**Kick-off: autonomous ride-on scrubber dryer**

Airports, malls and warehouses can't staff their night cleaning. They want a battery scrubber dryer that cleans large indoor floors by itself, and that a driver can board and take over. We plan 300 a year.

**Work**
- Scrub 900 mm wide, and pick up water at least 50 mm beyond that on each side.
- Carry 200 l of fresh water, take all of it back dirty, and carry 10 l of detergent.
- Drive at 5.4 km/h, and climb 6% ramps in transit, fully laden.
- Work four hours on a charge at 2,250 W average draw. The system is 24 V, like our docks.

**Limits**
- Length 2,200 mm and width 1,300 mm, for goods lifts and fire doors.
- Turn about in a 2.8 m aisle.
- At most 750 kg without water and driver.

**Driver**
- Up to 100 kg. Step, floor and seat must each take 1,200 N, and the steering wheel a 600 N pull.

**Dock (existing)**
- Two 30 mm water probes, 274 mm apart and 231 mm above the floor. On the centre line, the drain is at 178 mm and the charging contact at 285 mm.
- The machine may arrive 35 mm off line.

**Environment and rules**
- Wet floors, detergent and splashing from below.
- IEC 60335-2-72 and IEC 63327.
- Cleaners must change brushes and pick-up rubbers without tools.

**Cost**
- Factory cost at most €24,000, and tooling at most €350,000 in all.

We assemble, weld, machine and paint in house. Our suppliers cover castings, forgings, extrusions, sheet metal, gears, rubber, circuit boards and every common way of moulding plastics.

---

**What has to be carried**

I start with the mass. An empty machine near 670 kg, with 200 kg of water, 10 kg of detergent and a 100 kg driver, makes 980 kg. On a 6% ramp with 2% rolling resistance that takes 0.08 × 980 × 9.81 = 769 N.

The aisle settles the wheels. With 45° of steering lock on this wheelbase, turning about would take some 3.7 m. A single front wheel that both drives and steers to ±90° turns the machine about the middle of its rear axle. The front corner then sweeps 1,466 mm and the rear corner 737 mm, so 2.2 m is enough. Two driven rear wheels and a front castor would turn as tightly, but a second geared traction motor with its brake and inverter should cost more than a small steering servo. The cost aim decides for the single wheel.

Three wheels can tip when the driver steps aboard. His 1,200 N acts 381 mm outside the line from drive wheel to rear wheel, which is 457 N m. If the empty machine's centre of mass lies 450 mm behind the drive axle, it rights with about 1,050 N m.

That margin also decides where the water goes. Tanks on either side of the driver, at the 1,300 mm limit, would sit about 490 mm off centre. One full tank adds about 450 N m to the driver's 457, and hardly any margin is left. So the tanks stand one behind the other on the centre line.

**Batteries inside the water**

Four 25.6 V, 80 Ah packs would last 8,192 Wh / 2,250 W = 3.6 h, so I use five. They need a tray 556 mm long, in which the exhaust hose takes the sixth place. A plain fresh tank behind them would be about 350 mm long, and the machine would grow to about 2,200 mm even before its suction bar swings out. A plain tank under them would lift the seat far above the footplate. I therefore sink the packs into a bay in the fresh tank and put the seat on top. The cushion ends up 475 mm above the footplate.

Polyethylene creeps, so it mustn't carry the seat. Four 25 mm steel legs pass through tubes in the tank and stand on the steel tank deck.

The packs are lithium iron phosphate, 98 kg in all. Lead-acid at about 35 Wh/kg would weigh 293 kg for the same 10.2 kWh and bring the machine to about 865 kg, over the limit.

**Two discs that overlap**

One 900 mm disc under the load of both small ones would need about four times the torque of a 460 mm disc, and so a special gearbox. Three small discs would need a third gearmotor. Two 450 mm discs at 215 mm either side of centre would scrub 880 mm, 20 mm too little, and I won't rely on their bristles to splay. I use two 460 mm discs at 220 mm, which scrub 440 + 460 = 900 mm. Their tracks overlap by 20 mm, which works only because they are staggered by 141 mm: centres 462 mm apart leave 2 mm between the discs. The front one clears the apron by 5 mm, and the nose can't go forward because the drive motor swings close to it.

Each disc has about 1,230 cm² of bristles. At 30 g/cm² the two need about 74 kg, which is 362 N a disc. The deck weighs about 70 kg, and the spring in its actuator's rod presses the rest. With friction of 0.4 at a mean radius of 174 mm, a disc takes 25 N m. The gearmotors give 27 N m at 177 rpm.

Parallel links keep the deck level through 100 mm of lift and 25 mm of sink. The weight acts 280 mm from the pivot and the actuator about 125 mm, so lifting takes about 1.54 kN from a 2 kN self-locking screw. Side blades and front apron float separately, so brush wear doesn't crush them.

**The drive wheel**

On the 280 mm wheel, 769 N is 108 N m. The 1,300 W hub motor with its 30:1 reducer is rated at 115 N m. Its spring-applied brake gives 12 × 30 = 360 N m.

The fork has one leg, so the wheel comes off sideways. Fully laden, the wheel carries about 5 kN, 66 mm from the middle of the 12 mm leg. Stress beside the motor's bore is 5,000 × 66 / (75.5 × 12² / 6) = 182 MPa, before counting the motor's flange. I choose S355; shocks and fatigue at the bore are still to be worked out.

Turning that tyre on the spot takes about 0.6 × 5,000 × 0.1 / 4 = 75 N m. A 200 W servo through 28:1 and a 100:20 gear pair gives 80 N m, and 160 N m at its peak. The kingpin runs in two taper roller bearings and is hollow. The motor's leads hang through it with about half a metre free to twist.

**Picking the water up in a bend**

A fixed bar would leave water on the outside of every turn. Mine swings ±23° about a pin behind the rear axle, rolls ±2° and floats on castors. Two ramps centre it as it rises. Its blades span 1,060 mm.

The curved blade seats need a stiff body. I have the bar sand-cast in A356 and mill only seats and bosses, because a die-casting tool would be poor use of the tooling money at 300 a year. Thumb screws hold the suction blades, two knobs hold the bar in open slots, and magnets hold the brushes.

**Large hollow shapes at 300 a year**

Tanks, bodies, ledges, door, lid and console are rotationally moulded HDPE. The moulds are cheap for their size, and each piece comes out closed and hollow. In return I accept even walls (10 mm for tanks, 4 or 6 mm elsewhere), generous corners, and draft where the tank shrinks onto cores: 2° in the bay and 7° in the tubes. Slots in the tank deck let the tanks grow.

Suction of 15 kPa puts about 11 kN on the dirty tank's back, so grooves about 60 mm deep run round floor, back and front. Their creep has yet to be calculated. Dash and front panel are thermoformed ABS, and only the small sensor and lamp housings justify injection moulds.

The frame is laser-cut, bent and welded steel on two 80 × 40 × 4 rails. Even with all 980 kg at mid-wheelbase, each rail sees about 1.26 kN m over 16,700 mm³, or 75 MPa.

**Keeping wet and dry apart**

The drives, charger and computers hang on a bulkhead in the front bay. Pumps and water valve hang under the tank deck, and the detergent hose stays out of the bay. A 250 A fuse and 70 mm² cable feed the contactor. Two stop buttons and three safety scanners feed a two-channel controller, which switches its coil and the drives' safe torque off. The suction hose hangs in a bow, slack enough for the bar to swing and sink.

Motors, actuators, wheels, packs, seat and sensors are bought.

**Building and servicing it**

The welded frame comes first, then steering, front bodies and cockpit. The battery tray goes into the fresh tank on the bench, and both slide in together. Dirty tank, lid, rear wheels, deck and suction bar follow, and electronics, dash, front panel and steering wheel close the job. The side guards hinge up for access to the deck, the debris basket lifts out through the tank's mouth, and the isolator is within reach from the footwell.

**Check against the brief**

- Scrubbing width: met at nominal size, 440 + 460 = 900 mm at rest, with nothing to spare, so no disc may come undersize. Each disc takes 0.4 × 362 × 0.174 = 25 of the gearmotor's 27 N m, which is to be tested.
- Pick-up: met straight ahead, 80 mm a side beyond 900 mm, against 50. Bends are to be tested.
- Water: to be tested. I estimate 201 l fresh and 205 l dirty, so moulding shrinkage could use up the margin. Both tanks must grow before their moulds are ordered. Detergent: met, 10 l can.
- Speed: met, 102 rpm gives 5.4 km/h. Ramp: peak torque met, 108 of 300 N m; the rated 115 leaves only 6%, so rolling resistance is to be measured. Grip is to be tested, because water moving to the rear tank takes about 1.1 kN off the drive wheel.
- Four hours: met with new packs, 10,240 Wh / 2,250 W is 4.6 h. Once aged below 88% they fall short and must be replaced.
- Length: met, 1,944 of 2,200 mm, or about 2,030 mm with the bar swung. Width: met, 1,138 of 1,300 mm. Turning: met, 2.2 of 2.8 m.
- Mass: met, about 680 of 750 kg with detergent.
- Step: brackets met, about 65 MPa even if one takes all 1,200 N at its outer end. The ledge above them, the frame plate behind them, floor, seat and wheel pull are to be tested.
- Dock: positions met. The 116 mm funnels catch a 30 mm probe 43 mm off line, where 35 is asked. Whether they also bring drain and contact into line is to be tested.
- Splash, cleaning by itself and both standards: to be tested. The front bay is open below, and needs a splash floor first.
- Tool-free changes: met for brushes and suction blades. The side, apron and front rubbers need a key; if the buyer counts them as pick-up rubbers, they must get thumb screws.
- Cost: not costed, so the €24,000 and the €350,000 for tooling stay open until parts and moulds are priced. One drive wheel, two discs, rotational moulding and the sand-cast bar serve it. The fifth pack adds to it, and so do the 460 mm discs if no brush maker stocks them.

Three weak spots remain. The discs stop about 120 mm short of the machine's flank, and no second pass reaches that strip along a wall. The deck must reach further out, or the buyer be asked. Bristles will rub where the discs nearly meet, so the rear disc must move back. At full swing I estimate only 13 mm between bar and rear tyre, and 8 mm when the bar also rolls; play and tolerances must be summed against that.

design.py (build123d, millimetres) builds the pieces and their assembly, and ends with product, the parts list, where each made piece names the folder of its shop programs. Its other words: bodies: what moves as one, the first standing still; joins: how the copies of a body hold; joints: a tree, each at 0 in the pose drawn; stops: copies that meet at the end of a range; loops: pins that close a linkage; couples: gears, screws, belts and cables; rolls: how it runs on the floor; cables: drawn only; order: each copy with the way it comes from, and how far; show: about six seconds of the product at work; along: threaded on before the wire is fixed; carries: the load of its use; yearly: how many are made in a year; spec: the ratings, loads, sizes and flows of such a product; drives: what moves each axis; tools: tool points with their payload. Part 1 of 7:

FILE: design.py
"""Frame of the machine: y runs from the bumper's face to the rear, +x is the driver's left, z = 0 is the floor.
Body mouldings and frame plates have their origin there; pieces that are used twice or move have their own."""
import math
from collections import namedtuple
from functools import cache

from build123d import *


# ---------------------------------------------------------------- body
HALF_WIDTH, NOSE_HALF, CORNER_Y, TAIL_Y = 565, 450, 132, 1868
SKIRT_LOW, SKIRT_T = 130, 2.5
BELT_Z, BELT_RISE = 291, 0.032  # the line between black skirt and grey ledge climbs toward the rear
SILL_Z, SILL_RISE = 379, 0.0875  # and so does the ledge's top, on which the bodies stand
FRONT_END, GUARD_END = 566, 1642  # seams of the skirt
CHEEK_X, BODY_X, TANK_X = 325, 465, 480
SHELL = 3  # wall of the injection-moulded pods
WALL, THIN_WALL, EDGE_R, ROOT_R = 6, 4, 12, 8  # rotationally moulded bodies: walls, outside and inside corners
TANK_WALL, TANK_R, TANK_Z, TANK_FLOOR, BAY_HALF, DAM = 10, 16, 424, 560, 281, (1256, 852)  # behind the battery bay a dam ties the fresh tank's towers
BAY_DRAFT, TUBE_DRAFT, BAY_KNEE, BAY_MOUTH = 2, 7, 1060, (338, 1300)  # the tank shrinks onto the cores of its bay and its tubes
RIB_X, RIB_WIDTH, RIB_DEPTH, RIB_BEND = 185, 100, 60, 125  # sunk ribs round floor, back and front hold the dirty tank against the turbine's 15 kPa
RIB_LINES = [[(1240, 400), (1340, 484), (1685, 484), (1755, 1060), (1850, 1150)], [(1447, 1200), (1447, 630), (1240, 520)]]
BAY_RIBS, BAY_RIB, LABEL = (890, 1090), (90, 16), ((935, 1179), (792, 900), 1.2)
DOOR_OUTLINE = [(124, 893), (392, 1082), (676, 1108), (676, 632), (596, 470), (308, 445), (124, 785)]
DOOR_PANEL = [(268, 930), (350, 986), (760, 1032), (760, 543), (318, 540), (264, 640)]
DOOR_T, DOOR_GAP = 40, 4
DOOR_RELIEF = [(663, 990), (672, 960), (672, 740), (663, 710)]  # its rear edge steps forward at both ends, for the hinges' leaves
BODY_SIDE = [(28, 789), (28, 932), (330, 1158), (822, 1204), (714, 1002), (714, 620), (586, 380), (215, 380), (262, 440), (86, 772)]
COVER_SIDE = [(28, 786), (84, 769.5), (259, 440), (212, 380), (28, 380)]
ENTRY_Y = 330  # the driver climbs in on the right, behind this line
TANK_SEAM = [(1186, 400), (1384, 680), (1384, 1085), (1452, 1150), (1470, 1290)]
FRESH_NOSE = [(880, 1290), (722, 1000), (722, 630), (606, 400)]
NOSE_BEVEL, TAIL_BEVEL = (420, 54), (452, 38)  # V seams between the bodies: from which x, and how long
DIRTY_BACK, RIM_Y, RIM_Z, RIM_TILT = 1815, 1470, 1160, 5
HATCH, WELL = (350, 180, 40, 185), 50  # mouth of the dirty tank: width, length, corner, middle; the well that it lies in stiffens the rim
LID_T, LID_GAP = 104, 6
LID_RIBS, LID_RIB = [(53, 210), (160, 170)], (44, 36, 12)  # inside the seal they hold the underside against the vacuum: place and length; width, depth, draft

LID_FRONT, LID_BACK, LID_NOTCH = 14, 362, (236, 334, 70)
CAMERA_Z, SCOOP = 576, [(310, -5), (404, 104), (500, 46), (400, -40)]
PANEL_SIDE = [(200, 207), (20, 450), (20, 935), (420, 1236), (700, 700)]  # chin, face and slope of the front panel
FACE_Y = PANEL_SIDE[1][0]
PANEL_T, PANEL_CREASE, PANEL_HALF, PANEL_BEVEL, PANEL_EDGE_R, PANEL_KNEE, PANEL_PULL = 4, 290, 352, 35, 12, 50, 17
BADGE_Z, BADGE_FIELD = 728, (98, 108, 3, 30)  # the badge lies in a sunk field: width, height, depth, and the slope of its sides
PANEL_EDGE, PANEL_ENDS = [(322, 370), (322, 950), (344, 1142)], (393, 1174)  # its flank seen from the front, and its ends seen along the pull
DASH_TOP, DASH_RIM, DASH_PLAN, DASH_FOOT = 1262, 1136, [(276, 376), (335, 435), (335, 470)], [(334, 291), (366, 323), (366, 478)]
DASH_BAYS, DASH_MIDDLE = [(70, 500), (90, 424), (168, 424), (196, 500)], 458  # its rear is cut back for the fingers round the wheel's rim
CONSOLE_X, CONSOLE_SIDE = (150, 360), [(480, DASH_RIM), (480, 1266), (760, 1186), (760, DASH_RIM)]
COLUMN_FOOT, COLUMN_LEAN, WHEEL_RISE, WHEEL_D, KNOB_ANGLE = (0, 352, 1224), 23, 110, 310, -112
BEACON_Y, STOP_X, LID_PLATE_T = 235, 110, 1.5  # on the lid
ANTENNAS = [(-STOP_X, BEACON_Y), (0, 326)]
LIGHT = [(42, -8), (48, 8)]  # half of a blue lens
FUNNEL_X, FUNNEL_Z, FUNNEL_D, DRAIN_Z, CONTACT_Z, DOCK_T = 137, 231, 116, 178, 285, 12
LIP_Y, LIP_HALF, LIP_LENGTH, LIP_Z, LIP_ANGLE = 130, 222, 436, (27, 89), 45
KEY_AT, SWITCH_PITCH, MAINS_AT, CATCH_AT = (-285, 1195), 36, (195, 770), (215, 905)  # key, direction switch and horn button behind the dash; mains inlet and catch behind the door

# ---------------------------------------------------------------- frame
RAIL, RAIL_X, RAIL_Z, RAIL_Y = (80, 40, 4, 6), 299, 380, (108, 1730)  # box: height, width, wall, corner
CHEEK_T, NOSE_Y, BULKHEAD_Y, FOOT_Z, DECK_Y, TAIL_Z = 6, 96, 280, 470, (646, 1715), 340
CHEEK_IN = CHEEK_X - CHEEK_T
TAPPED_T, BULKHEAD_T, APRON_T = 6, 5, 5  # a plate that takes M6 or M5 screws is as thick as they are
CHEEK_FOOT = [(60, 915), (60, 455), (NOSE_Y + 12, 400), (NOSE_Y + 12, 376), (NOSE_Y, 372), (NOSE_Y, 215), (500, 215), (560, 335), (600, 335)]
OUTRIGGER_Z, CHEEK_WAY, SCANNER_WAY, SHELF_WAY = 222, (150, 260), (410, 122), (250, 560)
LIGHT_HOLE, SMALL_WAY, MIDDLE_WAY, LARGE_WAY, HOSE_WAY = 12, 20, 30, 36, 44  # holes for snap bushings, where cables and hoses pass through sheet
AIR_HOSE, EXHAUST, EXHAUST_WAY = 38, (-165, 1045), (-200, 1160)  # the turbine's exhaust passes tray, tank and deck at the first place, the seat plate at the second
TAIL_NOTCH, TAIL_FRONT = (150, 1768), 1720  # the suction hose swings in this notch of the tail plate
TRAY_Y, TRAY_HALF, TRAY_Z, TRAY_TOP, TRAY_T = (696, 1252), 276, TANK_FLOOR + 2, TANK_FLOOR + 307, 4
TRAY_LEGS, LEG_D = [(s * 215, y) for s in (1, -1) for y in (760, 1130)], 25  # they carry batteries and driver through the tank to the deck
PACK, PACK_X, PACK_Y, TERMINAL_Y = (172, 260, 250), 184, (840, 1104), 90  # 25.6 V 80 Ah each; two rows of three places
SEAT_Z, CUSHION, TURBINE_Z, ISOLATOR_Z = TRAY_TOP + TAPPED_T, 72, 1010, TRAY_TOP - 67

# ---------------------------------------------------------------- running gear
STEER_Y, DRIVE_D, STEER_PLATE = 350, 280, (348, 360)
MODULE, GEAR_TEETH, PINION_TEETH, BACKLASH = 2.5, 100, 20, 0.15
PINION_AT, BRIDGE_Z = (-90, 230), (448, 454)  # 150 from the kingpin
BRIDGE = [(-192, 362), (-178, 178), (-20, 164), (135, 214), (135, 300), (135, 410), (58, 484), (-58, 484)]  # the gear case in plan
BRIDGE_POSTS, SPIGOT_D, HOUSING_SEAT, MOTOR_SEAT = [(-150, 205), (-35, 188), (-165, 330), (110, 235)], 12, 90, 40  # bored seats and the posts' spigots set the gears' centres
STEER_STOPS, STEER_STOP_D, STEER_LOCK = [(-99.5, STEER_Y + s * 102) for s in (1, -1)], 20, 95  # the fork's crown meets them; the drive stops at 90 degrees
FORK_Z, FORK_LEG = (312, 324), (60, 72)
AXLE_Y, AXLE_Z, AXLE_TUBE, HUB_X = 1395, 165, (50, 5, 335), 346  # the rear wheels are 330 across
HANGER_X = (269, 279)

# ---------------------------------------------------------------- brush deck
BRUSH_D, BRUSHES, DECK_Z = 460, [(220, 946), (-220, 805)], (94, 100)
DECK_NOSE, DECK_SIDE, DECK_TAIL = [(395, 571), (448, 616), (464, 660)], 490, 1175
DECK_PIVOT, FRAME_PIVOT, LINK_RISE, DECK_LIFT = (1120, 170), (1400, 220), 85, 100
ROCKER_TUBE, CRANK_PIN, DECK_ANCHOR, LIFT_X = (1352, 212), (1377, 348), (1665, 372), 215
DECK_SINK, BAR_SINK = 25, 30  # how far deck and bar can go below the floor's level, for wear and hollows
BLADE_Y, BLADE_SCREWS, BLADE_LUGS, BLADE_LUG_Z = (760, 1131), (787, 947, 1107), (813, 1002), 110
BLADE_REACH, BLADE_FLOAT = (88, -30), (-4, 30)  # each side blade trails on two parallel links, and rests on the floor by its weight however far the deck sinks
APRON_X, DECK_FLANGE = 280, 468  # the front apron floats likewise, in two upright slots
PIVOT_D, PIVOT_LENGTH, PIVOT_PLAY, WASHER_D = 12, 7, 0.3, 24  # links and slots run on sleeves, which the screws clamp

# ---------------------------------------------------------------- suction bar
BAR_HALF, BAR_REAR, BAR_FRONT = 530, (1050, 800), (884, 911)  # middle and radius of the blade seats; arcs for the parabola
BAR_Z, PORT_Y, KNOB_X, CASTOR = (28, 62, 74), 1822, 110, (290, 1868)
SWING_Y, SWING, STOP_R = 1470, 23, 38
POST_PIVOT, BAR_PIVOT, BAR_RISE, BAR_LIFT, BAR_ANCHOR, BAR_EYE = (1545, 150), (1705, 110), 55, 80, (1510, 355), (1705, 215)
ROLL_Y, ROLL_Z, ROLL, STOP_HALF = 1754, 105, 2, 60  # the bar rolls about a pin that lies lengthwise, to follow the floor
CAM_AT, RAMP, RAMP_Y = (0, 1738, 220), [(28, TAIL_Z - TAPPED_T), (28, 280), (140, 240)], (1716, 1760)  # rising, a roller runs up two ramps and centres the bar
LINK_PIN_D, LINK_BUSH_D, CLEVIS_PIN_D, BAR_BUSH_D, STOP_PIN_D = 16, 18, 12, 14, 12
CLEVIS, CLEVIS_T, END_PLAY = 32, 6, 0.8  # between the plates of a pivot, their thickness, and a pin's room for weld and coat
BAR_ROLLERS, ROLLER_Z = [(514, 1649), (464, 1688), (486, 1602)], 92  # the first two stand on bosses of the casting
BLADE_T, BAND_T, BLADE_SET = 4, 2, 3  # the suction blades lie over by BLADE_SET before the castors touch
RELIEF_X, RELIEF_D, RELIEF_SLOPE = 375, 300, 30  # the bar's flange is scalloped back to the band where it swings up to a rear tyre
GRIP, BARB = 0.06, 0.4  # by how much bushes and inserts are larger than their holes, and the barb of a push-in fitting


def belt(y):
    return BELT_Z + BELT_RISE * y


def sill(y):
    return SILL_Z + SILL_RISE * y


def rim(y):
    return RIM_Z + (y - RIM_Y) * math.tan(math.radians(RIM_TILT))


RIM_PLANE = Plane((0, RIM_Y, RIM_Z), (1, 0, 0), Vector(0, 0, 1).rotate(Axis.X, RIM_TILT))
SILL_PLANE = Plane((0, 0, SILL_Z), (1, 0, 0), (0, -SILL_RISE, 1))
BELT_PLANE = Plane((0, 0, BELT_Z), (1, 0, 0), (0, -BELT_RISE, 1))
FRONT = Plane((0, 0, 0), (1, 0, 0), (0, -1, 0))  # sketches in x and z; it looks forward
ALONG_BELT = Plane((0, 0, BELT_Z), (1, 0, 0), (0, -1, -BELT_RISE))
PANEL_PLANE = Plane((0, 0, 0), (1, 0, 0), Vector(0, -1, 0).rotate(Axis.X, -PANEL_PULL))
COLUMN = Plane(COLUMN_FOOT, (1, 0, 0), Vector(0, 0, 1).rotate(Axis.X, -COLUMN_LEAN))
UP, DOWN, AHEAD, BACK, LEFT, RIGHT = map(Vector, [(0, 0, 1), (0, 0, -1), (0, -1, 0), (0, 1, 0), (1, 0, 0), (-1, 0, 0)])
SIDES = (1, -1)


# ================================================================ features that many pieces share
ADD, CUT, KEEP = Mode.ADD, Mode.SUBTRACT, Mode.INTERSECT
LOW = (Align.CENTER, Align.CENTER, Align.MIN)


def outline(points, radius=0):
    """A closed sketch through the points, its corners rounded."""
    turn = sum(a[0] * b[1] - a[1] * b[0] for a, b in zip(points, [*points[1:], points[0]]))
    with BuildSketch() as sketch:
        Polygon(*(points if turn > 0 else points[::-1]), align=None)
        if radius:
            fillet(sketch.vertices(), radius)
    return sketch.sketch


def rounded(points, radii):
    """A closed sketch with a radius at the corners of those numbers."""
    with BuildSketch() as sketch:
        add(outline(points))
        for k, radius in radii.items():
            fillet(sketch.vertices().sort_by_distance((*points[k], 0))[0], radius)
    return sketch.sketch


def both_sides(half):
    return [*half, *((-u, v) for u, v in reversed(half))]


def inset(points, by):
    """The polygon with each side moved inward."""
    turn = math.copysign(1, sum(a[0] * b[1] - a[1] * b[0] for a, b in zip(points, [*points[1:], points[0]])))
    moved = []
    for a, b, c in zip([points[-1], *points], points, [*points[1:], points[0]]):
        m, n = ((Vector(q) - Vector(p)).normalized().rotate(Axis.Z, 90 * turn) for p, q in ((a, b), (b, c)))
        moved.append(tuple(Vector(b) + (m + n) * by / (1 + m.dot(n)))[:2])
    return moved


def pad(plane, sketch, start, end, mode=ADD):
    """Extrudes a sketch, or a list of corners, from start to end along the plane's normal."""
    face = outline(sketch) if isinstance(sketch, list) else sketch
    extrude(plane.offset(start) * face, end - start, dir=plane.z_dir, mode=mode)


def block(x, y, z, mode=ADD, radius=0):
    pad(Plane.XY, outline([(x[0], y[0]), (x[1], y[0]), (x[1], y[1]), (x[0], y[1])], radius), *z, mode)


def rod(at, way, d, start, end, mode=ADD):
    add(Solid.make_cylinder(d / 2, end - start, Plane(Vector(at) + Vector(way).normalized() * start, z_dir=way)), mode=mode)


def facet(*corners, inside):
    """Cuts the piece by the plane through three corners; the side with the point inside stays."""
    a, b, c = map(Vector, corners)
    normal = (b - a).cross(c - a).normalized()
    split(bisect_by=Plane(a, z_dir=normal), keep=Keep.TOP if normal.dot(Vector(inside) - a) > 0 else Keep.BOTTOM)


def bevel(plane, a, b, inside):
    """A facet square to the plane, through two points of it."""
    p, q = (plane.from_local_coords((*v, 0)) for v in (a, b))
    facet(p, q, p + plane.z_dir, inside=inside)


def creases(solid, ridges_only=False):
    """The sharp edges of a body, or only those that stand out."""
    sides, found = {}, []
    for face in solid.faces():
        for edge in face.edges():
            sides.setdefault(edge, []).append(face)
    for edge, faces in sides.items():
        m, n = (face.normal_at(edge @ 0.5) for face in (faces[0], faces[-1]))
        if m.dot(n) < 0.9995 and not (ridges_only and solid.is_inside(edge @ 0.5 + (m - n).normalized() * 0.05)):
            found.append(edge)
    return found


def softened(part, radius=EDGE_R, roots=None):
    """A faceted body rounded for the mould; with roots, its inside corners follow with a radius of their own."""
    solid = part.solid()
    solid = solid.fillet(radius, creases(solid, bool(roots)))
    return solid.fillet(roots, creases(solid)) if roots else solid


def blended(part, radius, where):
    """A body whose ridges are rounded, wherever the middle of one meets the condition."""
    solid = part.solid()
    return solid.fillet(radius, [edge for edge in creases(solid, True) if where(edge @ 0.5)]) if radius else solid


def grown(solid, by):
    return solid.solid().offset_3d([], by, kind=Kind.ARC)


def hollow(skin, wall=WALL):
    add(skin)
    add(grown(skin, -wall), mode=CUT)


def strip(points, t, r):
    """The section of a bent strip: one face runs through the points, the other lies t to their left."""
    ways = [(Vector(b) - Vector(a)).normalized() for a, b in zip(points, points[1:])]
    lefts = [way.rotate(Axis.Z, 90) for way in ways]
    far = [Vector(p) + (m + n) * t / (1 + m.dot(n)) for p, m, n in zip(points, [lefts[0], *lefts], [*lefts, lefts[-1]])]
    with BuildSketch() as sketch:
        add(outline([*points, *(tuple(p)[:2] for p in reversed(far))]))
        for near, other, a, b in zip(points[1:], far[1:], ways, ways[1:]):
            for corner, radius in zip((near, other), (r + t, r) if a.cross(b).Z > 0 else (r, r + t)):
                fillet(sketch.vertices().sort_by_distance(Vector(corner))[0], radius)
    return sketch.sketch


def discs(*circles):
    """A lever's outline round circles (u, v, d), with straight flanks between each and the next."""
    with BuildSketch() as sketch:
        for (u0, v0, d0), (u1, v1, d1) in zip(circles, circles[1:] or circles):
            a, b = Vector(u0, v0), Vector(u1, v1)
            for middle, d in ((a, d0), (b, d1)):
                with Locations(middle):
                    Circle(d / 2)
            if (b - a).length:
                lean = math.degrees(math.acos((d0 - d1) / 2 / (b - a).length))
                m, n = ((b - a).normalized().rotate(Axis.Z, s * lean) for s in SIDES)
                add(outline([tuple(p)[:2] for p in (a + m * d0 / 2, b + m * d1 / 2, b + n * d1 / 2, a + n * d0 / 2)]))
    return sketch.sketch


def slot(length, width, turn=0):
    with BuildSketch() as sketch:
        SlotOverall(length, width, rotation=turn)
    return sketch.sketch


def bores(plane, spots, d, start=-1, end=20):
    for u, v in spots:
        rod(plane.from_local_coords((u, v, 0)), plane.z_dir, d, start, end, CUT)


def ring_of(count, d, first=0):
    return [tuple(Vector(d / 2, 0).rotate(Axis.Z, first + 360 * k / count))[:2] for k in range(count)]


def chamfered(profile, size=0.5):
    """A turned profile (r, z), listed counter-clockwise, with its square outside corners broken."""
    points = []
    for a, b, c in zip([profile[-1], *profile], profile, [*profile[1:], profile[0]]):
        come, go = Vector(b) - Vector(a), Vector(c) - Vector(b)
        square = b[0] > 0 and come.normalized().cross(go.normalized()).Z > 0.99 and min(come.length, go.length) > 2.2 * size
        points += [tuple(round(v, 3) for v in Vector(b) + way.normalized() * size)[:2] for way in (-come, go)] if square else [b]
    return points


def turned(profile, radius=0, mode=ADD):
    revolve(Plane.XZ * outline(profile, radius), Axis.Z, mode=mode)


def sector(r, start, end):
    with BuildSketch() as sketch:
        Circle(r)
        add(outline([(0, 0), *(tuple(Vector(3 * r, 0).rotate(Axis.Z, start + (end - start) * k / 4))[:2] for k in range(5))]), mode=KEEP)
    return sketch.sketch


def involute_wheel(teeth):
    """Spur teeth of 20 degrees; the first lies on +x."""
    pitch, angle = MODULE * teeth / 2, math.radians(20)
    base, tip, root = pitch * math.cos(angle), pitch + MODULE, pitch - 1.25 * MODULE

    def flank(r, side, tooth):
        roll = math.acos(min(base / r, 1))
        half = (math.pi * MODULE / 2 - BACKLASH) / (2 * pitch) + math.tan(angle) - angle - math.tan(roll) + roll
        return Vector(r, 0).rotate(Axis.Z, math.degrees(side * half) + 360 * tooth / teeth)

    radii, edges = [max(base, root) + (tip - max(base, root)) * k / 4 for k in range(5)], []
    for k in range(teeth):
        edges += [Edge.make_spline([flank(r, side, k) for r in radii]) for side in SIDES]
        edges += [Edge.make_line(flank(tip, -1, k), flank(tip, 1, k)), Edge.make_line(flank(root, 1, k), flank(root, -1, k + 1))]
        edges += [Edge.make_line(flank(root, side, k), flank(base, side, k)) for side in SIDES if base > root]
    return Face(Wire(edges))


def place(at=(0, 0, 0), z=UP, x=None):
    return Plane(at, x_dir=x, z_dir=z).location


def xyz(vector):
    return [round(v, 5) + 0.0 for v in vector]


def moved_by(location, point, way):
    tip = (location * Location(Vector(point) + Vector(way))).position
    return (start := (location * Location(Vector(point))).position), tip - start


# ================================================================ the parts list, the screws and their holes
STEEL, SHAFT_STEEL, STAINLESS, ALUMINIUM, PE, RUBBER = "mild steel S235", "structural steel S355", "stainless steel 304", "aluminium 6061-T6", "HDPE", "rubber NR"
GREY, BLACK, COATED, RED, ZINC, BRIGHT, DARK = "#8a8d8b plastic", "#242426 plastic", "#2a2a2c paint", "#a81e34 plastic", "zinc steel", "stainless steel", "#101012 plastic"
PIECES, AT, RIDES, MAKERS, FIXINGS = {}, {}, {}, {}, {}
HERE = [Location()]


def enter(name, entry, at, on):
    """Adds copies to the parts list; on: the body that they ride on, or one for each. Gives their names."""
    PIECES.setdefault(name, entry)
    names = [f"{name}-{len(AT.setdefault(name, [])) + k + 1}" for k in range(len(at))]
    AT[name] += at
    RIDES.update(zip(names, [on] * len(at) if isinstance(on, str) else on))
    return names


def listed(name, entry, at, on):
    enter(name, entry, at, on)
    return lambda function: MAKERS.setdefault(name, cache(function))


def made(name, material, finish, at=HERE, on="frame", **more):
    return listed(name, {"folder": name.lower().replace(" ", "_").replace("-", "_"), "material": material, "finish": finish, **more}, at, on)


def bought(name, what, finish=None, grams=None, at=HERE, on="frame", **more):
    return listed(name, {"bought": what, **({"finish": finish} if finish else {}), **({"grams": grams} if grams else {}), **more}, at, on)


PITCH = {3: 0.5, 4: 0.7, 5: 0.8, 6: 1, 8: 1.25, 10: 1.5}
CLEAR = {3: 3.4, 4: 4.5, 5: 5.5, 6: 6.6, 8: 9, 10: 11}
HEADS = {  # head's width and height, key
    "ISO7380": ("Button screw", {3: (5.7, 1.65, 2), 4: (7.6, 2.2, 2.5), 5: (9.5, 2.75, 3), 6: (10.5, 3.3, 4), 8: (14, 4.4, 5), 10: (17.5, 5.5, 6)}),
    "ISO4762": ("Cap screw", {3: (5.5, 3, 2.5), 4: (7, 4, 3), 5: (8.5, 5, 4), 6: (10, 6, 5), 8: (13, 8, 6), 10: (16, 10, 8)}),
    "ISO7380-2": ("Flange screw", {5: (11.8, 2.75, 3), 6: (13.6, 3.3, 4), 8: (17.8, 4.4, 5)}), "DIN653": ("Thumb screw", {6: (20, 6, 0)}), "DIN6336": ("Bar knob", {8: (50, 34, 0)}),
    "TIE": ("Tie bolt", {6: (10, 6, 5)}), "DIN6900": ("Combi screw", {6: (18, 5, 4), 8: (WASHER_D, 6.4, 5)}),  # with a captive washer
}
# Outside and length of the closed-end inserts. A rotational moulder moulds them in; here they are heat-set into moulded blind bosses
INSERTS = {4: (7, 12), 5: (8, 13), 6: (9, 15), 8: (11, 18)}
# The tanks hold their inserts in blind bosses that are spin-welded into countersunk holes, since the mould takes no inserts
WELD_BOSSES, BOSS_CONE = {5: 16, 6: 18, 8: 22}, 3
NUTS = {"Lock nut M8": (13, 6.8, 9.2), "Lock nut M10": (16, 8.4, 11.4), "Jam nut M8": (13, 4, 4), "Jam nut M10": (16, 5, 5)}  # ISO 7040 and 4035: flats, hexagon's height, whole height
CLINCH_HOLE = 8.7
Fixing = namedtuple("Fixing", "d length seats through into insert clinch screws inserts bosses nuts")
Bore = namedtuple("Bore", "at way d depth tap cone", defaults=[0])


def thread(d, start, end, pitch=None, male=True):
    return {"male": male, "d": d, "pitch": pitch or PITCH[d], "from": [0, 0, start], "to": [0, 0, end]}


def fix(label, standard, seats, through, into, on="frame", insert=None, nut=None, clinch=None, finish=BRIGHT):
    """Screws at seats (point, the way that the head looks): they clear the pieces in through and are threaded
    into those in into, or into inserts, lock nuts or clinch nuts that sit at that depth under the head.
    A nut behind a tapped piece is a jam nut."""
    kind, size = standard.split()
    d, length = map(int, size[1:].split("x"))
    seats = [(Vector(at), Vector(way).normalized()) for at, way in seats]
    entry = {"bought": standard, **({"finish": BRIGHT} if kind == "ISO7380" else {})}
    if kind not in ("ISO7380", "ISO4762"):
        entry = {"bought": f"{HEADS[kind][0].lower()} {standard}", "finish": {"DIN6336": "#f2d400 plastic", "ISO7380-2": "blackened steel"}.get(kind, finish), "material": STAINLESS,
                 "threads": [thread(d, min(24 - length, 0), -length)]}
    screws = enter(f"{HEADS[kind][0]} {size}", entry, [place(*seat) for seat in seats], on)
    entry = {"bought": f"knurled closed-end heat-set brass insert M{d}", "finish": "brass", "material": "brass C360", "threads": [thread(d, 0, 2 - INSERTS.get(d, (0, 0))[1], male=False)]}
    sunk_in = [place(at - way * insert, way) for at, way in seats] if insert else []
    inserts = enter(f"Insert M{d}", entry, sunk_in, on) if insert else []
    entry = {"bought": f"spin-weld blind boss for an M{d} insert", "finish": GREY, "material": PE}
    bosses = enter(f"Weld boss M{d}", entry, sunk_in, on) if into.endswith("tank") else []
    title, sold_as = ("Clinch nut", "CLINCH") if clinch else ("Jam nut", "ISO4035") if into else ("Lock nut", "ISO7040")
    nuts = enter(f"{title} M{d}", {"bought": f"{sold_as} M{d}"}, [place(at - way * (nut or clinch), -way) for at, way in seats], on) if nut or clinch else []
    FIXINGS[label] = Fixing(d, length, seats, through.split(", "), into.split(", "), insert, clinch, screws, inserts, bosses, nuts)


def screw_holes(name, box):
    """The holes that the screws need in a piece, in its own coordinates."""
    found = {}
    for f in FIXINGS.values():
        for location in AT[name] if name in f.through + f.into else ():
            for seat in f.seats:
                at, out = moved_by(location.inverse(), *seat)
                if not any(all(lo - 0.1 < v < hi + 0.1 for lo, v, hi in zip(box.min, at - out * k, box.max)) for k in range(f.length + 1)):
                    continue
                if name in f.through:
                    bore = Bore(at, -out, CLEAR[f.d], f.length, 0)
                elif f.clinch:
                    bore = Bore(at, -out, CLINCH_HOLE, f.length, 0)
                elif f.bosses:
                    bore = Bore(at - out * f.insert, -out, WELD_BOSSES[f.d], TANK_WALL + 2, 0, BOSS_CONE)
                elif f.insert:
                    bore = Bore(at - out * f.insert, -out, *INSERTS[f.d], 0)
                else:
                    bore = Bore(at, -out, f.d, f.length + 2 * PITCH[f.d], f.d)
                found.setdefault(tuple(round(v, 1) for v in (*bore.at, *bore.way)), bore)
    return list(found.values())


def drill(name, part):
    """Cuts those holes; a tapped one runs on at the size of its tap drill."""
    tools = []
    for b in screw_holes(name, part.part.bounding_box()):
        tools.append(Solid.make_cylinder(b.d / 2, b.depth + 0.2, Plane(b.at - b.way * 0.2, z_dir=b.way)))
        if b.cone:
            tools.append(Solid.make_cone(b.d / 2 + b.cone + 1, b.d / 2 - 1, b.cone + 2, Plane(b.at - b.way, z_dir=b.way)))
        if b.tap:
            tools.append(Solid.make_cylinder((b.d - PITCH[b.d]) / 2, 2 * PITCH[b.d], Plane(b.at + b.way * b.depth, z_dir=b.way)))
        if b.tap and "bought" in PIECES[name]:
            mouth = min((hit - b.at).dot(b.way) for hit, _ in part.part.find_intersection_points(Axis(b.at, b.way)) if (hit - b.at).dot(b.way) > -0.1)
            PIECES[name].setdefault("threads", []).append({**thread(b.d, 0, 0, male=False), "from": xyz(b.at + b.way * mouth), "to": xyz(b.at + b.way * b.depth)})
    if tools:
        add(tools, mode=CUT)


def each_side(*seats):
    """Seats on the left, then their mirror images."""
    return [((s * at[0], at[1], at[2]), (s * way[0], way[1], way[2])) for s in SIDES for at, way in ((tuple(a), tuple(w)) for a, w in seats)]


def seats_on(locations, spots, z, way=UP):
    return [moved_by(location, (u, v, z), way) for location in locations for u, v in spots]


@cache
def make_screw(name):
    kind = next(k for k, (title, _) in HEADS.items() if name.startswith(title))
    d, length = map(int, name.split()[-1][1:].split("x"))
    width, height, key = HEADS[kind][1][d]
    r = width / 2
    head = {"ISO7380": [(r, 0), (r, 0.15 * height), (0.9 * r, 0.4 * height), (0.4 * r, height)], "ISO7380-2": [(r, 0), (r, 1.2), (0.74 * r, 1.2), (0.35 * r, height)],
            "DIN6900": [(r, 0), (r, 1.8), (0.58 * r, 1.8), (0.52 * r, 0.6 * height), (0.3 * r, height)], "DIN6336": [(9, 0), (9, 16), (r, 22), (r, height - 3), (r - 4, height)],
            }.get(kind, [(r, 0), (r, 0.9 * height), (0.9 * r, height)])
    with BuildPart() as part:
        turned([(0, -length), (0.4 * d, -length), (d / 2, 0.6 - length), (d / 2, 0), *head, (0, height)])
        if key:
            pad(Plane.XY, ring_of(6, key / math.cos(math.pi / 6)), 0.45 * height, height, CUT)
        if kind == "DIN6336":
            bores(Plane.XY, ring_of(5, width + 8), 20, 16, height)
    return part.part


@cache
def make_insert(name):
    d = int(name[-1])
    outside, length = INSERTS[d]
    with BuildPart() as part:
        turned([(0, -length), (outside / 2 - 0.5, -length), ((outside + GRIP) / 2, 1 - length), ((outside + GRIP) / 2, 0), (d / 2, 0), (d / 2, 2 - length), (0, 2 - length)])
    return part.part


@cache
def make_weld_boss(name):
    d = int(name[-1])
    (bore, depth), r = INSERTS[d], WELD_BOSSES[d] / 2
    with BuildPart() as part:
        turned([(0, -depth - 5), (r - 1, -depth - 5), (r, -depth - 4), (r, -BOSS_CONE), (r + BOSS_CONE, 0), (bore / 2, 0), (bore / 2, -depth - 1), (0, -depth - 1)])
    return part.part


@cache
def make_nut(name):
    d = int(name.split("M")[-1])
    with BuildPart() as part:
        if name.startswith("Clinch"):
            turned([(d / 2, -0.9), (CLINCH_HOLE / 2, -0.9), (CLINCH_HOLE / 2, 0), (5.5, 0), (5.5, 4), (d / 2, 4)])
        else:
            flats, hexagon, height = NUTS[name]
            r, corner, ease = flats / 2, flats / 2 / math.cos(math.pi / 6), 0.12 * hexagon
            collar = [(0.94 * r, hexagon), (0.8 * r, height)] if height > hexagon else []
            pad(Plane.XY, ring_of(6, 2 * corner), 0, height)
            turned([(d / 2, 0), (r, 0), (corner + 0.2, ease), (corner + 0.2, hexagon - ease), (r, hexagon), *collar, (d / 2, height)], mode=KEEP)
    return part.part


def tube(outside, bore, length):
    with BuildPart() as part:
        turned([(bore / 2, 0), (outside / 2, 0), (outside / 2, length), (bore / 2, length)])
    return part.part


def stem(d, wall, length):
    """The profile of a push-in stem, from its tip to the wall's face at z = 0; its barb catches behind the wall."""
    return [(d / 2 - 0.5, -length), (d / 2 - 0.5, -wall - 4.3), (d / 2 + BARB, -wall - 0.8), (d / 2 + BARB, -wall - 0.3), (d / 2, -wall - 0.3), (d / 2, 0)]


def lathed(profile):
    with BuildPart() as part:
        turned(profile)
    return part.part


# ================================================================ outer shapes of the mouldings
def wedge(points, x, length, side, reach):
    """Bevels a seam: takes away what lies ahead of its line, which runs back as it nears the flank."""
    start = Face(Wire.make_polygon([(side * (x - 10), y - 10 * length / (TANK_X - x), z) for y, z in [*points, (reach, points[-1][1]), (reach, points[0][1])]]))
    add(Solid.extrude(start, Vector(side * (TANK_X - x), length, 0) * 1.8), mode=CUT)


@cache
def body_skin(side):
    inside = (400, 300, 800)
    with BuildPart() as part:
        pad(Plane.YZ, BODY_SIDE, CHEEK_X, BODY_X)
        split(bisect_by=SILL_PLANE.offset(1), keep=Keep.TOP)
        bevel(Plane.XY, (350, 28), (BODY_X, 100), inside)
        facet((350, 28, 932), (BODY_X, 100, 913), (BODY_X, 382, 1103), inside=inside)
        facet((BODY_X, 382, 1103), (BODY_X, 788, 1143), (408, 808, 1203), inside=inside)
        bevel(FRONT, (CHEEK_X, 975), (380, 1200), inside)
        if side > 0:
            pad(Plane.YZ, DOOR_OUTLINE, CHEEK_X - 1, BODY_X + 1, CUT)
        else:
            bevel(Plane.YZ, (ENTRY_Y - 20, 400), (ENTRY_Y + 100, 1200), inside)
    skin = softened(part.part)
    return skin if side > 0 else skin.mirror(Plane.YZ)


@cache
def door_skin():
    edge = inset(DOOR_OUTLINE, DOOR_GAP)
    with BuildPart() as part:
        pad(Plane.YZ, [*edge, (166, edge[-1][1] + 4), (166, edge[0][1] - 4)], BODY_X - DOOR_T, BODY_X)  # notched for the hand
        y = DOOR_RELIEF[0][0]
        pad(Plane.YZ, [(y, 1200), *DOOR_RELIEF, (y, 500), (700, 500), (700, 1200)], CHEEK_X, BODY_X, CUT)
        extrude(Plane((BODY_X, 0, 0), BACK, RIGHT) * outline([(y, -z) for y, z in DOOR_PANEL], 40), 8, taper=63, mode=CUT)  # the sunk field
    return softened(part.part, 7)


def grip_ribs():
    return [split(Solid.make_cylinder(3, 26, Plane((BODY_X - 2.3, 176, z), z_dir=BACK)), Plane.YZ.offset(BODY_X - 1)).solid() for z in range(812, 865, 26)]


@cache
def cover_skin(side):
    inside = (400, 120, 600)
    with BuildPart() as scoop:  # it frees the camera's view
        pad(Plane.XY, SCOOP, 350, 800)
        facet((346, 28, 726), (438, 83, 697), (404, 104, 684), inside=(400, 60, 600))
        facet((350, 28, 456), (438, 83, 516), (404, 104, 522), inside=(400, 60, 600))
    with BuildPart() as part:
        pad(Plane.YZ, COVER_SIDE, CHEEK_X, BODY_X)
        split(bisect_by=SILL_PLANE.offset(1), keep=Keep.TOP)
        bevel(Plane.XY, (350, 28), (BODY_X, 100), inside)
        facet((350, 28, 432), (BODY_X, 100, 474), (376, 84, 386), inside=inside)
        add(scoop.part, mode=CUT)
    skin = softened(part.part, 6)
    return skin if side > 0 else skin.mirror(Plane.YZ)


@cache
def front_ledge_skin():
    inside = (0, 300, 200)
    with BuildPart() as part:
        pad(Plane.XY, both_sides([(NOSE_HALF, 0), (HALF_WIDTH, CORNER_Y), (HALF_WIDTH, 576), (CHEEK_X, 610), (CHEEK_X, 82)]), 250, 480)
        split(bisect_by=BELT_PLANE.offset(2), keep=Keep.TOP)
        split(bisect_by=SILL_PLANE, keep=Keep.BOTTOM)
        for s in (1, -1):
            facet((s * HALF_WIDTH, CORNER_Y, 352), (s * HALF_WIDTH, 576, 400), (s * BODY_X, 580, sill(580)), inside=inside)
            facet((s * NOSE_HALF, 0, 351), (s * HALF_WIDTH, CORNER_Y, 352), (s * 400, 85, sill(85) + 2), inside=inside)
            facet((s * HALF_WIDTH, 558, 398), (s * CHEEK_X, 592, 470), (s * HALF_WIDTH, 576, 380), inside=inside)  # the V seam to the side ledge
        bevel(Plane.YZ, (0, 351), (56, sill(56)), inside)
        pad(FRONT, both_sides([(215, 270), (184, 321)]), -100, 10, CUT)
    return softened(part.part)


@cache
def side_ledge_skin(side):
    inside = (500, 1200, 380)
    with BuildPart() as part:
        pad(Plane.XY, [(BODY_X + 2, 598), (HALF_WIDTH, 584), (HALF_WIDTH, TAIL_Y), (BODY_X + 2, TAIL_Y)], 250, 600)
        split(bisect_by=BELT_PLANE.offset(2), keep=Keep.TOP)
        facet((BODY_X, 616, sill(616) + 4), (BODY_X, 1700, sill(1700) + 4), (HALF_WIDTH, 1812, 503), inside=inside)
        facet((HALF_WIDTH, 620, 398), (BODY_X, 634, 438), (HALF_WIDTH, 584, 372), inside=inside)  # the V seam to the front ledge
        bevel(Plane.YZ, (TAIL_Y, 380), (1805, 505), inside)
        pad(ALONG_BELT, [(440, -20), (570, -20), (570, 52), (545, 20), (440, 20)], -GUARD_END - 8, 0, CUT)  # room for the guard's hinges
    skin = softened(part.part, roots=ROOT_R)
    return skin if side > 0 else skin.mirror(Plane.YZ)


def drafted_prism(plan, low, top, draft):
    """A body with flat walls through the corners of a plan at the height low, which lean out by the draft."""
    rings = [[Vector(*p, z) for p in inset(plan, (low - z) * math.tan(math.radians(draft)))] for z in (low, top)]
    walls = [[rings[0][k - 1], rings[0][k], rings[1][k], rings[1][k - 1]] for k in range(len(plan))]
    return Solid(Shell([Face(Wire.make_polygon(loop)) for loop in (*rings, *walls)])).fix()


def upright(edges):
    return [edge for edge in edges if edge.bounding_box().size.Z > 1]


BAY_SIDE = [*((BAY_HALF + (z - TANK_FLOOR) * math.tan(math.radians(BAY_DRAFT)), z) for z in (DAM[1], BAY_KNEE)), BAY_MOUTH]


@cache
def fresh_skin():
    inside = (0, 1000, 800)
    with BuildPart() as part:
        pad(Plane.YZ, [*((y - 3, z) for y, z in TANK_SEAM), *FRESH_NOSE], -TANK_X, TANK_X)
        split(bisect_by=Plane.XY.offset(TANK_Z), keep=Keep.TOP)
        bevel(Plane.YZ, (886, 1212), (1375, 1258), inside)
        for s in (1, -1):
            facet((s * TANK_X, 772, 1033), (s * TANK_X, 1374, 1125), (s * 462, 869, 1139), inside=inside)
            facet((s * 462, 869, 1139), (s * 462, 1446, 1209), (s * 400, 886, 1212), inside=inside)
            facet((s * TANK_X, 676, sill(676) + 36), (s * TANK_X, 1256, sill(1256) + 36), (s * (BODY_X - 2), 676, sill(676) + 2), inside=inside)
            wedge(FRESH_NOSE, *NOSE_BEVEL, s, 400)
        width, depth = BAY_RIB
        ribs = [(BAY_HALF + out, y + along * width / 2) for y in BAY_RIBS for out, along in ((0, -1), (depth, -0.45), (depth, 0.45), (0, 1))]
        bay = drafted_prism(both_sides([(BAY_HALF, 500), *ribs, (BAY_HALF, DAM[0])]), TANK_FLOOR, BAY_MOUTH[1], BAY_DRAFT)
        add(bay.fillet(18, [edge for edge in upright(bay.edges()) if abs(edge.center().X) > BAY_HALF + depth]), mode=CUT)
        pad(FRONT, both_sides(BAY_SIDE), -1600, -500, CUT)
    return softened(part.part, TANK_R)


def on_back(x, z):
    """A point of the dirty tank's back, above or below its knee, and the way out."""
    lean = Vector(0, 35, 580) if z > 690 else Vector(0, 110, 290)
    return Vector(x, DIRTY_BACK - 25, 690) + lean * (z - 690) / lean.Z, lean.normalized().rotate(Axis.X, -90)


def hatch(out=0):
    width, length, corner, middle = HATCH
    with BuildSketch() as sketch:
        with Locations((0, middle)):
            RectangleRounded(width + 2 * out, length + 2 * out, corner + out)
    return sketch.sketch


def tank_rib(x, line):
    """The groove whose bottom follows a line in y and z."""
    points = [Vector(x, *p) for p in line]
    with BuildLine(mode=Mode.PRIVATE) as path:
        FilletPolyline(*points, radius=RIB_BEND)
    section = outline(both_sides([(RIB_WIDTH / 4, 0), (3 * RIB_WIDTH / 4, 2 * RIB_DEPTH)]), 18)
    return Solid.sweep((Plane(points[0], LEFT, points[1] - points[0]) * section).face(), path.wire())


@cache
def dirty_skin():
    inside = (0, 1600, 800)
    front = [(y + 3, z) for y, z in TANK_SEAM]
    with BuildPart() as part:
        pad(Plane.YZ, [*front[:3], (1585, 1270), (DIRTY_BACK + 10, 1270), (DIRTY_BACK - 25, 690), (1680, 400)], -TANK_X, TANK_X)
        split(bisect_by=Plane.XY.offset(TANK_Z), keep=Keep.TOP)
        split(bisect_by=RIM_PLANE, keep=Keep.BOTTOM)
        for s in (1, -1):
            facet((s * TANK_X, 1423, 1124), (s * TANK_X, 1698, 1148), (s * 450, RIM_Y, RIM_Z), inside=inside)
            facet((s * TANK_X, 1256, sill(1256) + 36), (s * TANK_X, 1700, sill(1700) + 36), (s * (BODY_X - 2), 1256, sill(1256) + 2), inside=inside)
            wedge([*front[:2], (front[1][0], 1290)], *TAIL_BEVEL, s, 1000)
    with BuildPart() as ribbed:
        add(softened(part.part, TANK_R))
        for s in SIDES:
            for line in RIB_LINES:
                add(tank_rib(s * RIB_X, line), mode=CUT)
        extrude(RIM_PLANE.offset(1) * hatch(21), -WELL - 1, taper=5, mode=CUT)
    return softened(ribbed.part, TANK_R, ROOT_R)


@cache
def lid_skin():
    """In the lid's own frame: the tank's rim is z = 0."""
    top = LID_GAP + LID_T
    with BuildPart() as part:
        pad(Plane.XY, both_sides([(470, LID_FRONT), (470, LID_BACK)]), LID_GAP, top)
        bevel(Plane.YZ, (LID_FRONT, top - 16), (LID_FRONT + 22, top), (0, 150, 30))
        for s in (1, -1):
            bevel(FRONT, (s * 470, 50), (s * 368, top), (0, 150, 30))
            block((s * LID_NOTCH[0], s * LID_NOTCH[1]), (0, LID_NOTCH[2]), (0, 200), CUT)
    return softened(part.part)


REAR_LEDGE_HALF = (BODY_X - TAIL_NOTCH[0] - 15) / 2
REAR_LEDGE_X = BODY_X - REAR_LEDGE_HALF


@cache
def rear_ledge_skin():
    with BuildPart() as part:
        pad(Plane.YZ, [(1745, 0), (TAIL_Y, 0), (TAIL_Y, 40), (1800, 180), (1745, 186)], -REAR_LEDGE_HALF, REAR_LEDGE_HALF)
    return softened(part.part)


@cache
def console_skin():
    with BuildPart() as part:
        pad(Plane.YZ, CONSOLE_SIDE, *CONSOLE_X)
        bevel(FRONT, (CONSOLE_X[1], DASH_RIM), (335, 1266), (250, 600, 1160))
    return softened(part.part, 8)


@cache
def dash_skin():
    top, low = both_sides(DASH_PLAN), DASH_RIM - 30
    with BuildPart() as part:
        block((-400, 400), (250, 500), (low, DASH_TOP))
        for a, b, foot in zip(top, [*top[1:], top[0]], both_sides(DASH_FOOT)):
            facet((*a, DASH_TOP), (*b, DASH_TOP), (*foot, low), inside=(0, 420, 1200))
        (x0, y0), (x1, y1), *outer = DASH_BAYS
        middle = (x0 + (x1 - x0) * (y0 - DASH_MIDDLE) / (y0 - y1), DASH_MIDDLE)
        bays = drafted_prism(inset(both_sides([middle, (x1, y1), *outer, (outer[-1][0], 560)]), 8), low - 1, DASH_TOP + 1, 3)
        add(bays.fillet(12, [edge for edge in upright(bays.edges()) if edge.center().Y < middle[1] - 10]), mode=CUT)
    return softened(part.part, 10)


def panel_section(x, depth):
    return Plane.YZ.offset(x) * outline(inset(PANEL_SIDE, depth), PANEL_KNEE - depth)


@cache
def panel_skin(depth):
    """The front panel's face, or a surface at that depth behind it, with a bevel along each side."""
    slope, crease = math.tan(math.radians(PANEL_BEVEL)), PANEL_CREASE - depth * math.tan(math.radians(PANEL_BEVEL / 2))
    edge = depth + (PANEL_HALF - crease) * slope
    with BuildPart() as part:
        loft([panel_section(-PANEL_HALF, edge), panel_section(-crease, depth), panel_section(crease, depth), panel_section(PANEL_HALF, edge)], ruled=True)
        fillet(part.edges().filter_by(lambda e: abs(abs(e.center().X) - crease) < 0.01), PANEL_EDGE_R - depth)
        width, height, deep, ramp = BADGE_FIELD
        u, v = (size / 2 + depth * math.tan(math.radians(ramp / 2)) for size in (width, height))
        extrude(FRONT.offset(-FACE_Y - depth) * outline(both_sides([(u, BADGE_Z - v), (u, BADGE_Z + v)])), deep, dir=BACK, taper=90 - ramp, mode=CUT)
    return part.part


# ================================================================ the welded frame
LEDGE_SCREWS, ACCESS_D, SIDE_SCREWS, DRIVER_D = (290, 530), 15, (760, 1180, 1500), 25  # the screws of front and side ledges are driven through the rails


@made("Rail", SHAFT_STEEL, COATED, [Location((s * RAIL_X, RAIL_Y[0], RAIL_Z), (0, 90 - 90 * s, 0)) for s in SIDES])
def make_rail():
    height, width, wall, corner = RAIL
    with BuildPart() as part:
        with BuildSketch(Plane.ZX):
            RectangleRounded(height, width, corner)
            RectangleRounded(height - 2 * wall, width - 2 * wall, corner - wall, mode=CUT)
        extrude(amount=RAIL_Y[1] - RAIL_Y[0])
        bores(Plane.YZ, [(y - RAIL_Y[0], 0) for y in LEDGE_SCREWS], ACCESS_D, -width, 0)
        bores(Plane.YZ, [(y - RAIL_Y[0], 0) for y in SIDE_SCREWS], DRIVER_D, -width, width)
        drill("Rail", part)
    return part.part


def cheek(name, side, top):
    plane = Plane.YZ.offset(CHEEK_IN if side > 0 else -CHEEK_X)
    with BuildPart() as part:
        pad(plane, outline([*CHEEK_FOOT, *top], 4), 0, CHEEK_T)
        bores(plane, [(118, CAMERA_Z)], 16)
        bores(plane, [CHEEK_WAY], MIDDLE_WAY)
        if side > 0:  # the mains inlet, and the window in which the detergent can stands
            bores(plane, [MAINS_AT], 32)
            pad(plane, outline([(414, 486), (606, 486), (606, 930), (414, 930)], 2), 0, CHEEK_T, CUT)
        drill(name, part)
    return part.part


@made("Left cheek", STEEL, COATED)
def make_left_cheek():
    return cheek("Left cheek", 1, [(600, TANK_Z), (712, 640), (712, 1000), (770, DASH_RIM - 3), (350, DASH_RIM - 3)])


@made("Right cheek", STEEL, COATED)
def make_right_cheek():
    return cheek("Right cheek", -1, [(600, 420), (ENTRY_Y - 18, 420), (ENTRY_Y + 86, DASH_RIM - 3), (350, DASH_RIM - 3)])


@made("Nose plate", STEEL, COATED, [place((0, NOSE_Y + CHEEK_T, 0), AHEAD, LEFT)])
def make_nose_plate():
    with BuildPart() as part:
        pad(Plane.XY, outline(both_sides([(215, 100), (CHEEK_IN, 215), (CHEEK_IN, 370)]), 3), 0, CHEEK_T)
        bores(Plane.XY, [(s * FUNNEL_X, FUNNEL_Z) for s in SIDES], 25)
        bores(Plane.XY, [(0, DRAIN_Z)], 40)
        bores(Plane.XY, [(0, CONTACT_Z)], MIDDLE_WAY)
        drill("Nose plate", part)
    return part.part


@made("Steering plate", STEEL, COATED, [Pos(0, STEER_Y, STEER_PLATE[0])])
def make_steering_plate():
    with BuildPart() as part:
        block((-HANGER_X[1], HANGER_X[1]), (-180, 140), (0, STEER_PLATE[1] - STEER_PLATE[0]), radius=4)
        bores(Plane.XY, [(0, 0)], HOUSING_SEAT)
        bores(Plane.XY, [(x, y - STEER_Y) for x, y in BRIDGE_POSTS], SPIGOT_D)
        bores(Plane.XY, [(x, y - STEER_Y) for x, y in STEER_STOPS], STEER_STOP_D + 0.4)
        drill("Steering plate", part)
    return part.part


def bar_stock(d, length):
    return lathed([(0, 0), (d / 2, 0), (d / 2, length), (0, length)])


@made("Steering stop", SHAFT_STEEL, COATED, [Pos(*p, FORK_Z[0]) for p in STEER_STOPS])
def make_steering_stop():
    return bar_stock(STEER_STOP_D, STEER_PLATE[1] - FORK_Z[0])


LIGHT_WAY = (1099, 382)
OUTLET, INLET, OVERFLOW, SUMP = (-410, 960), (140, 1110), (-378, 1045), (0, 1300)  # fittings in the tanks' floors
SMALL_SOCKET, LARGE_SOCKET, SOCKET_T = (26.4, 1.81, 34, 50), (41.9, 2.31, 50, 66), 4  # G 3/4 and G 1 1/4 to ISO 228: thread, pitch, hole, flange
TANK_SCREWS = {"fresh tank": [(385, 720), (385, 1130)], "dirty tank": [(365, 1270), (365, 1630)]}


@made("Tank deck", STEEL, COATED)
def make_tank_deck():
    edge = BODY_X + 2
    with BuildPart() as part:
        pad(FRONT, strip([(edge, TAIL_Z + 2), (edge, TANK_Z), (-edge, TANK_Z), (-edge, TAIL_Z + 2)], 4, 5), -DECK_Y[1], -DECK_Y[0])
        bores(Plane.XY.offset(TANK_Z - 5), [OUTLET, INLET], SMALL_SOCKET[3] + 10)
        bores(Plane.XY.offset(TANK_Z - 5), [SUMP, OVERFLOW], LARGE_SOCKET[3] + 8)
        bores(Plane.XY.offset(TANK_Z - 5), [EXHAUST], EXHAUST_PIPE[0] + 0.2)
        for x, y in sum(TANK_SCREWS.values(), []):  # the tanks grow and shrink across the deck
            for s in SIDES:
                pad(Plane.XY, Pos(s * x, y) * slot(15, CLEAR[8] + 0.2), TANK_Z - 5, TANK_Z + 1, CUT)
        bores(Plane.YZ, [LIGHT_WAY], LIGHT_HOLE, -edge, edge)
        drill("Tank deck", part)
    return part.part

@made("Tail plate", STEEL, COATED)
def make_tail_plate():
    x, y = HALF_WIDTH - SKIRT_T, TAIL_Y - SKIRT_T
    with BuildPart() as part:
        plan = both_sides([(160, TAIL_FRONT), (160, 1655), (x - 14, 1655), (x - 14, y - 14), (TAIL_NOTCH[0], y - 14), TAIL_NOTCH])
        pad(Plane.XY, plan, TAIL_Z - TAPPED_T, TAIL_Z)
        pad(FRONT, strip([(x, 266), (x, TAIL_Z), (x - 14, TAIL_Z)], TAPPED_T, 6), -1840, -1665)
        block((x - TAPPED_T, x), (GUARD_END - 36, 1665), (266, 306))  # the side guard shuts against this tongue
        pad(Plane.YZ, strip([(y, 266), (y, TAIL_Z), (y - 14, TAIL_Z)], TAPPED_T, 6), 360, 535)
        mirror(about=Plane.YZ)
        drill("Tail plate", part)
    return part.part


@bought("Edge trim", "PVC edge trim for 6 mm plate, adhesive-lined", DARK, 45, material="PVC")
def make_edge_trim():
    (half, front), back = TAIL_NOTCH, TAIL_Y - SKIRT_T - 14

    def notch(out):
        return both_sides([(half + out, front - out), (half + out, back)])

    with BuildPart() as part:  # it keeps the hose off the cut edge
        pad(Plane.XY, notch(7), TAIL_Z - TAPPED_T - 2, TAIL_Z + 2)
        pad(Plane.XY, notch(7), TAIL_Z - TAPPED_T, TAIL_Z, CUT)
        pad(Plane.XY, notch(0), TAIL_Z - TAPPED_T, TAIL_Z)
        pad(Plane.XY, notch(-3), TAIL_Z - TAPPED_T - 2, TAIL_Z + 2, CUT)
    return part.part


EXHAUST_PIPE, EXHAUST_RUN = (42, 1.5), (53, 50, 80, 255)  # tube and wall; down to the knee, its angle and radius, and on to the mouth


@made("Exhaust pipe", STAINLESS, BRIGHT, [Pos(*EXHAUST, TANK_Z - 1)])
def make_exhaust_pipe():
    (d, wall), (drop, angle, radius, run) = EXHAUST_PIPE, EXHAUST_RUN
    with BuildPart() as part:  # it blows onto the wet floor ahead of the suction bar
        with BuildLine() as path:
            FilletPolyline((0, 0, 0), DOWN * drop, DOWN * drop + DOWN.rotate(Axis.X, angle) * run, radius=radius)
        with BuildSketch():
            Circle(d / 2)
            Circle(d / 2 - wall, mode=CUT)
        sweep(path=path.wire())
    return part.part


def across(x, pivot=(0, 0)):
    """A plate that stands lengthwise: its sketch is in y and z, its thickness runs from x to the left."""
    return place((x, *pivot), LEFT, BACK)


def above(pivot, by):
    return pivot[0], pivot[1] + by


def less(a, b):
    return a[0] - b[0], a[1] - b[1]


@made("Hanger", STEEL, COATED, [across(x, (AXLE_Y, AXLE_Z)) for x in (HANGER_X[0], -HANGER_X[1])])
def make_hanger():
    with BuildPart() as part:
        pad(Plane.XY, outline([(-70, 240), (-42, -44), (42, -44), (80, 240)], 12), 0, 10)
        bores(Plane.XY, [(0, 0)], AXLE_TUBE[0] + 0.4)
        bores(Plane.XY, [less(above(FRAME_PIVOT, z), (AXLE_Y, AXLE_Z)) for z in (0, LINK_RISE)], LINK_PIN_D)
    return part.part


@made("Axle tube", SHAFT_STEEL, COATED, [across(-AXLE_TUBE[2], (AXLE_Y, AXLE_Z))])
def make_axle_tube():
    return tube(AXLE_TUBE[0], AXLE_TUBE[0] - 2 * AXLE_TUBE[1], 2 * AXLE_TUBE[2])


HUBS = [place((s * HUB_X, AXLE_Y, AXLE_Z), (s, 0, 0), UP) for s in SIDES]
STUB = chamfered([(0, -56), (19.9, -56), (19.9, -11), (25, -11), (25, -6), (15.5, -6), (15.5, 2), (12.5, 2), (12.5, 77.5), (0, 77.5)])  # two 6205 bearings


@made("Stub axle", SHAFT_STEEL, COATED, HUBS)
def make_stub_axle():
    with BuildPart() as part:
        turned(STUB)
        drill("Stub axle", part)
    return part.part


LUG_R = STOP_R + 14


@made("Swing lug", STEEL, COATED, [Pos(0, SWING_Y, AXLE_Z + z) for z in (-33, 25)])
def make_swing_lug():
    with BuildPart() as part:
        with BuildSketch():
            Circle(LUG_R)
            add(outline(both_sides([(LUG_R, -90), (LUG_R, 0)])))
            Circle(LINK_PIN_D / 2, mode=CUT)
            SlotArc(Edge.make_circle(STOP_R, start_angle=90 - SWING, end_angle=90 + SWING), STOP_PIN_D + 0.4, mode=CUT)  # the swing's stops
        extrude(amount=8)
    return part.part


CLEVIS_SIDES = (CLEVIS / 2, -CLEVIS / 2 - CLEVIS_T)


@made("Anchor lug", STEEL, COATED, [across(LIFT_X + x, DECK_ANCHOR) for x in CLEVIS_SIDES])
def make_anchor_lug():
    foot = TAIL_Z - DECK_ANCHOR[1]
    with BuildPart() as part:
        pad(Plane.XY, outline([(-8, foot), (58, foot), (14, 18), (-18, 18), (-18, -12)], 3), 0, CLEVIS_T)
        bores(Plane.XY, [(0, 0)], CLEVIS_PIN_D)
    return part.part


def bumper_line(depth, start, end):
    """The skirt's front corner in plan, at that depth behind its face."""
    corners = inset([(0, 0), (NOSE_HALF, 0), (HALF_WIDTH, CORNER_Y), (HALF_WIDTH, 900), (0, 900)], depth)[1:3]
    return [(start, depth), *corners, (HALF_WIDTH - depth, end)]


@made("Outrigger", STEEL, COATED, [place((0, 0, OUTRIGGER_Z), UP, LEFT), place((0, 0, OUTRIGGER_Z + 5), DOWN, RIGHT)])
def make_outrigger():
    with BuildPart() as part:
        pad(Plane.XY, outline([*bumper_line(SKIRT_T + TAPPED_T, CHEEK_X, 495), (CHEEK_X, 495)], 8), 0, 5)
        bores(Plane.XY, [SCANNER_WAY], MIDDLE_WAY)
        drill("Outrigger", part)
    return part.part


@made("Step bracket", STEEL, COATED, [place((-CHEEK_X, y, belt(y) + 2), BACK, RIGHT) for y in (380, 488)])
def make_step_bracket():
    with BuildPart() as part:  # the driver steps on the ledge above them
        pad(Plane.XY, outline([(0, 0), (215, 0), (215, -20), (0, -70)], 2), 0, CHEEK_T)
    return part.part


def handed(name, side, part):
    """Finishes a piece that was built for the left: mirrors it if it is the right one, and drills it."""
    if side < 0:
        mirror(about=Plane.YZ, mode=Mode.REPLACE)
    drill(name, part)


GUARD_CATCH, POT_D = (FRONT_END + 24, 250), 20
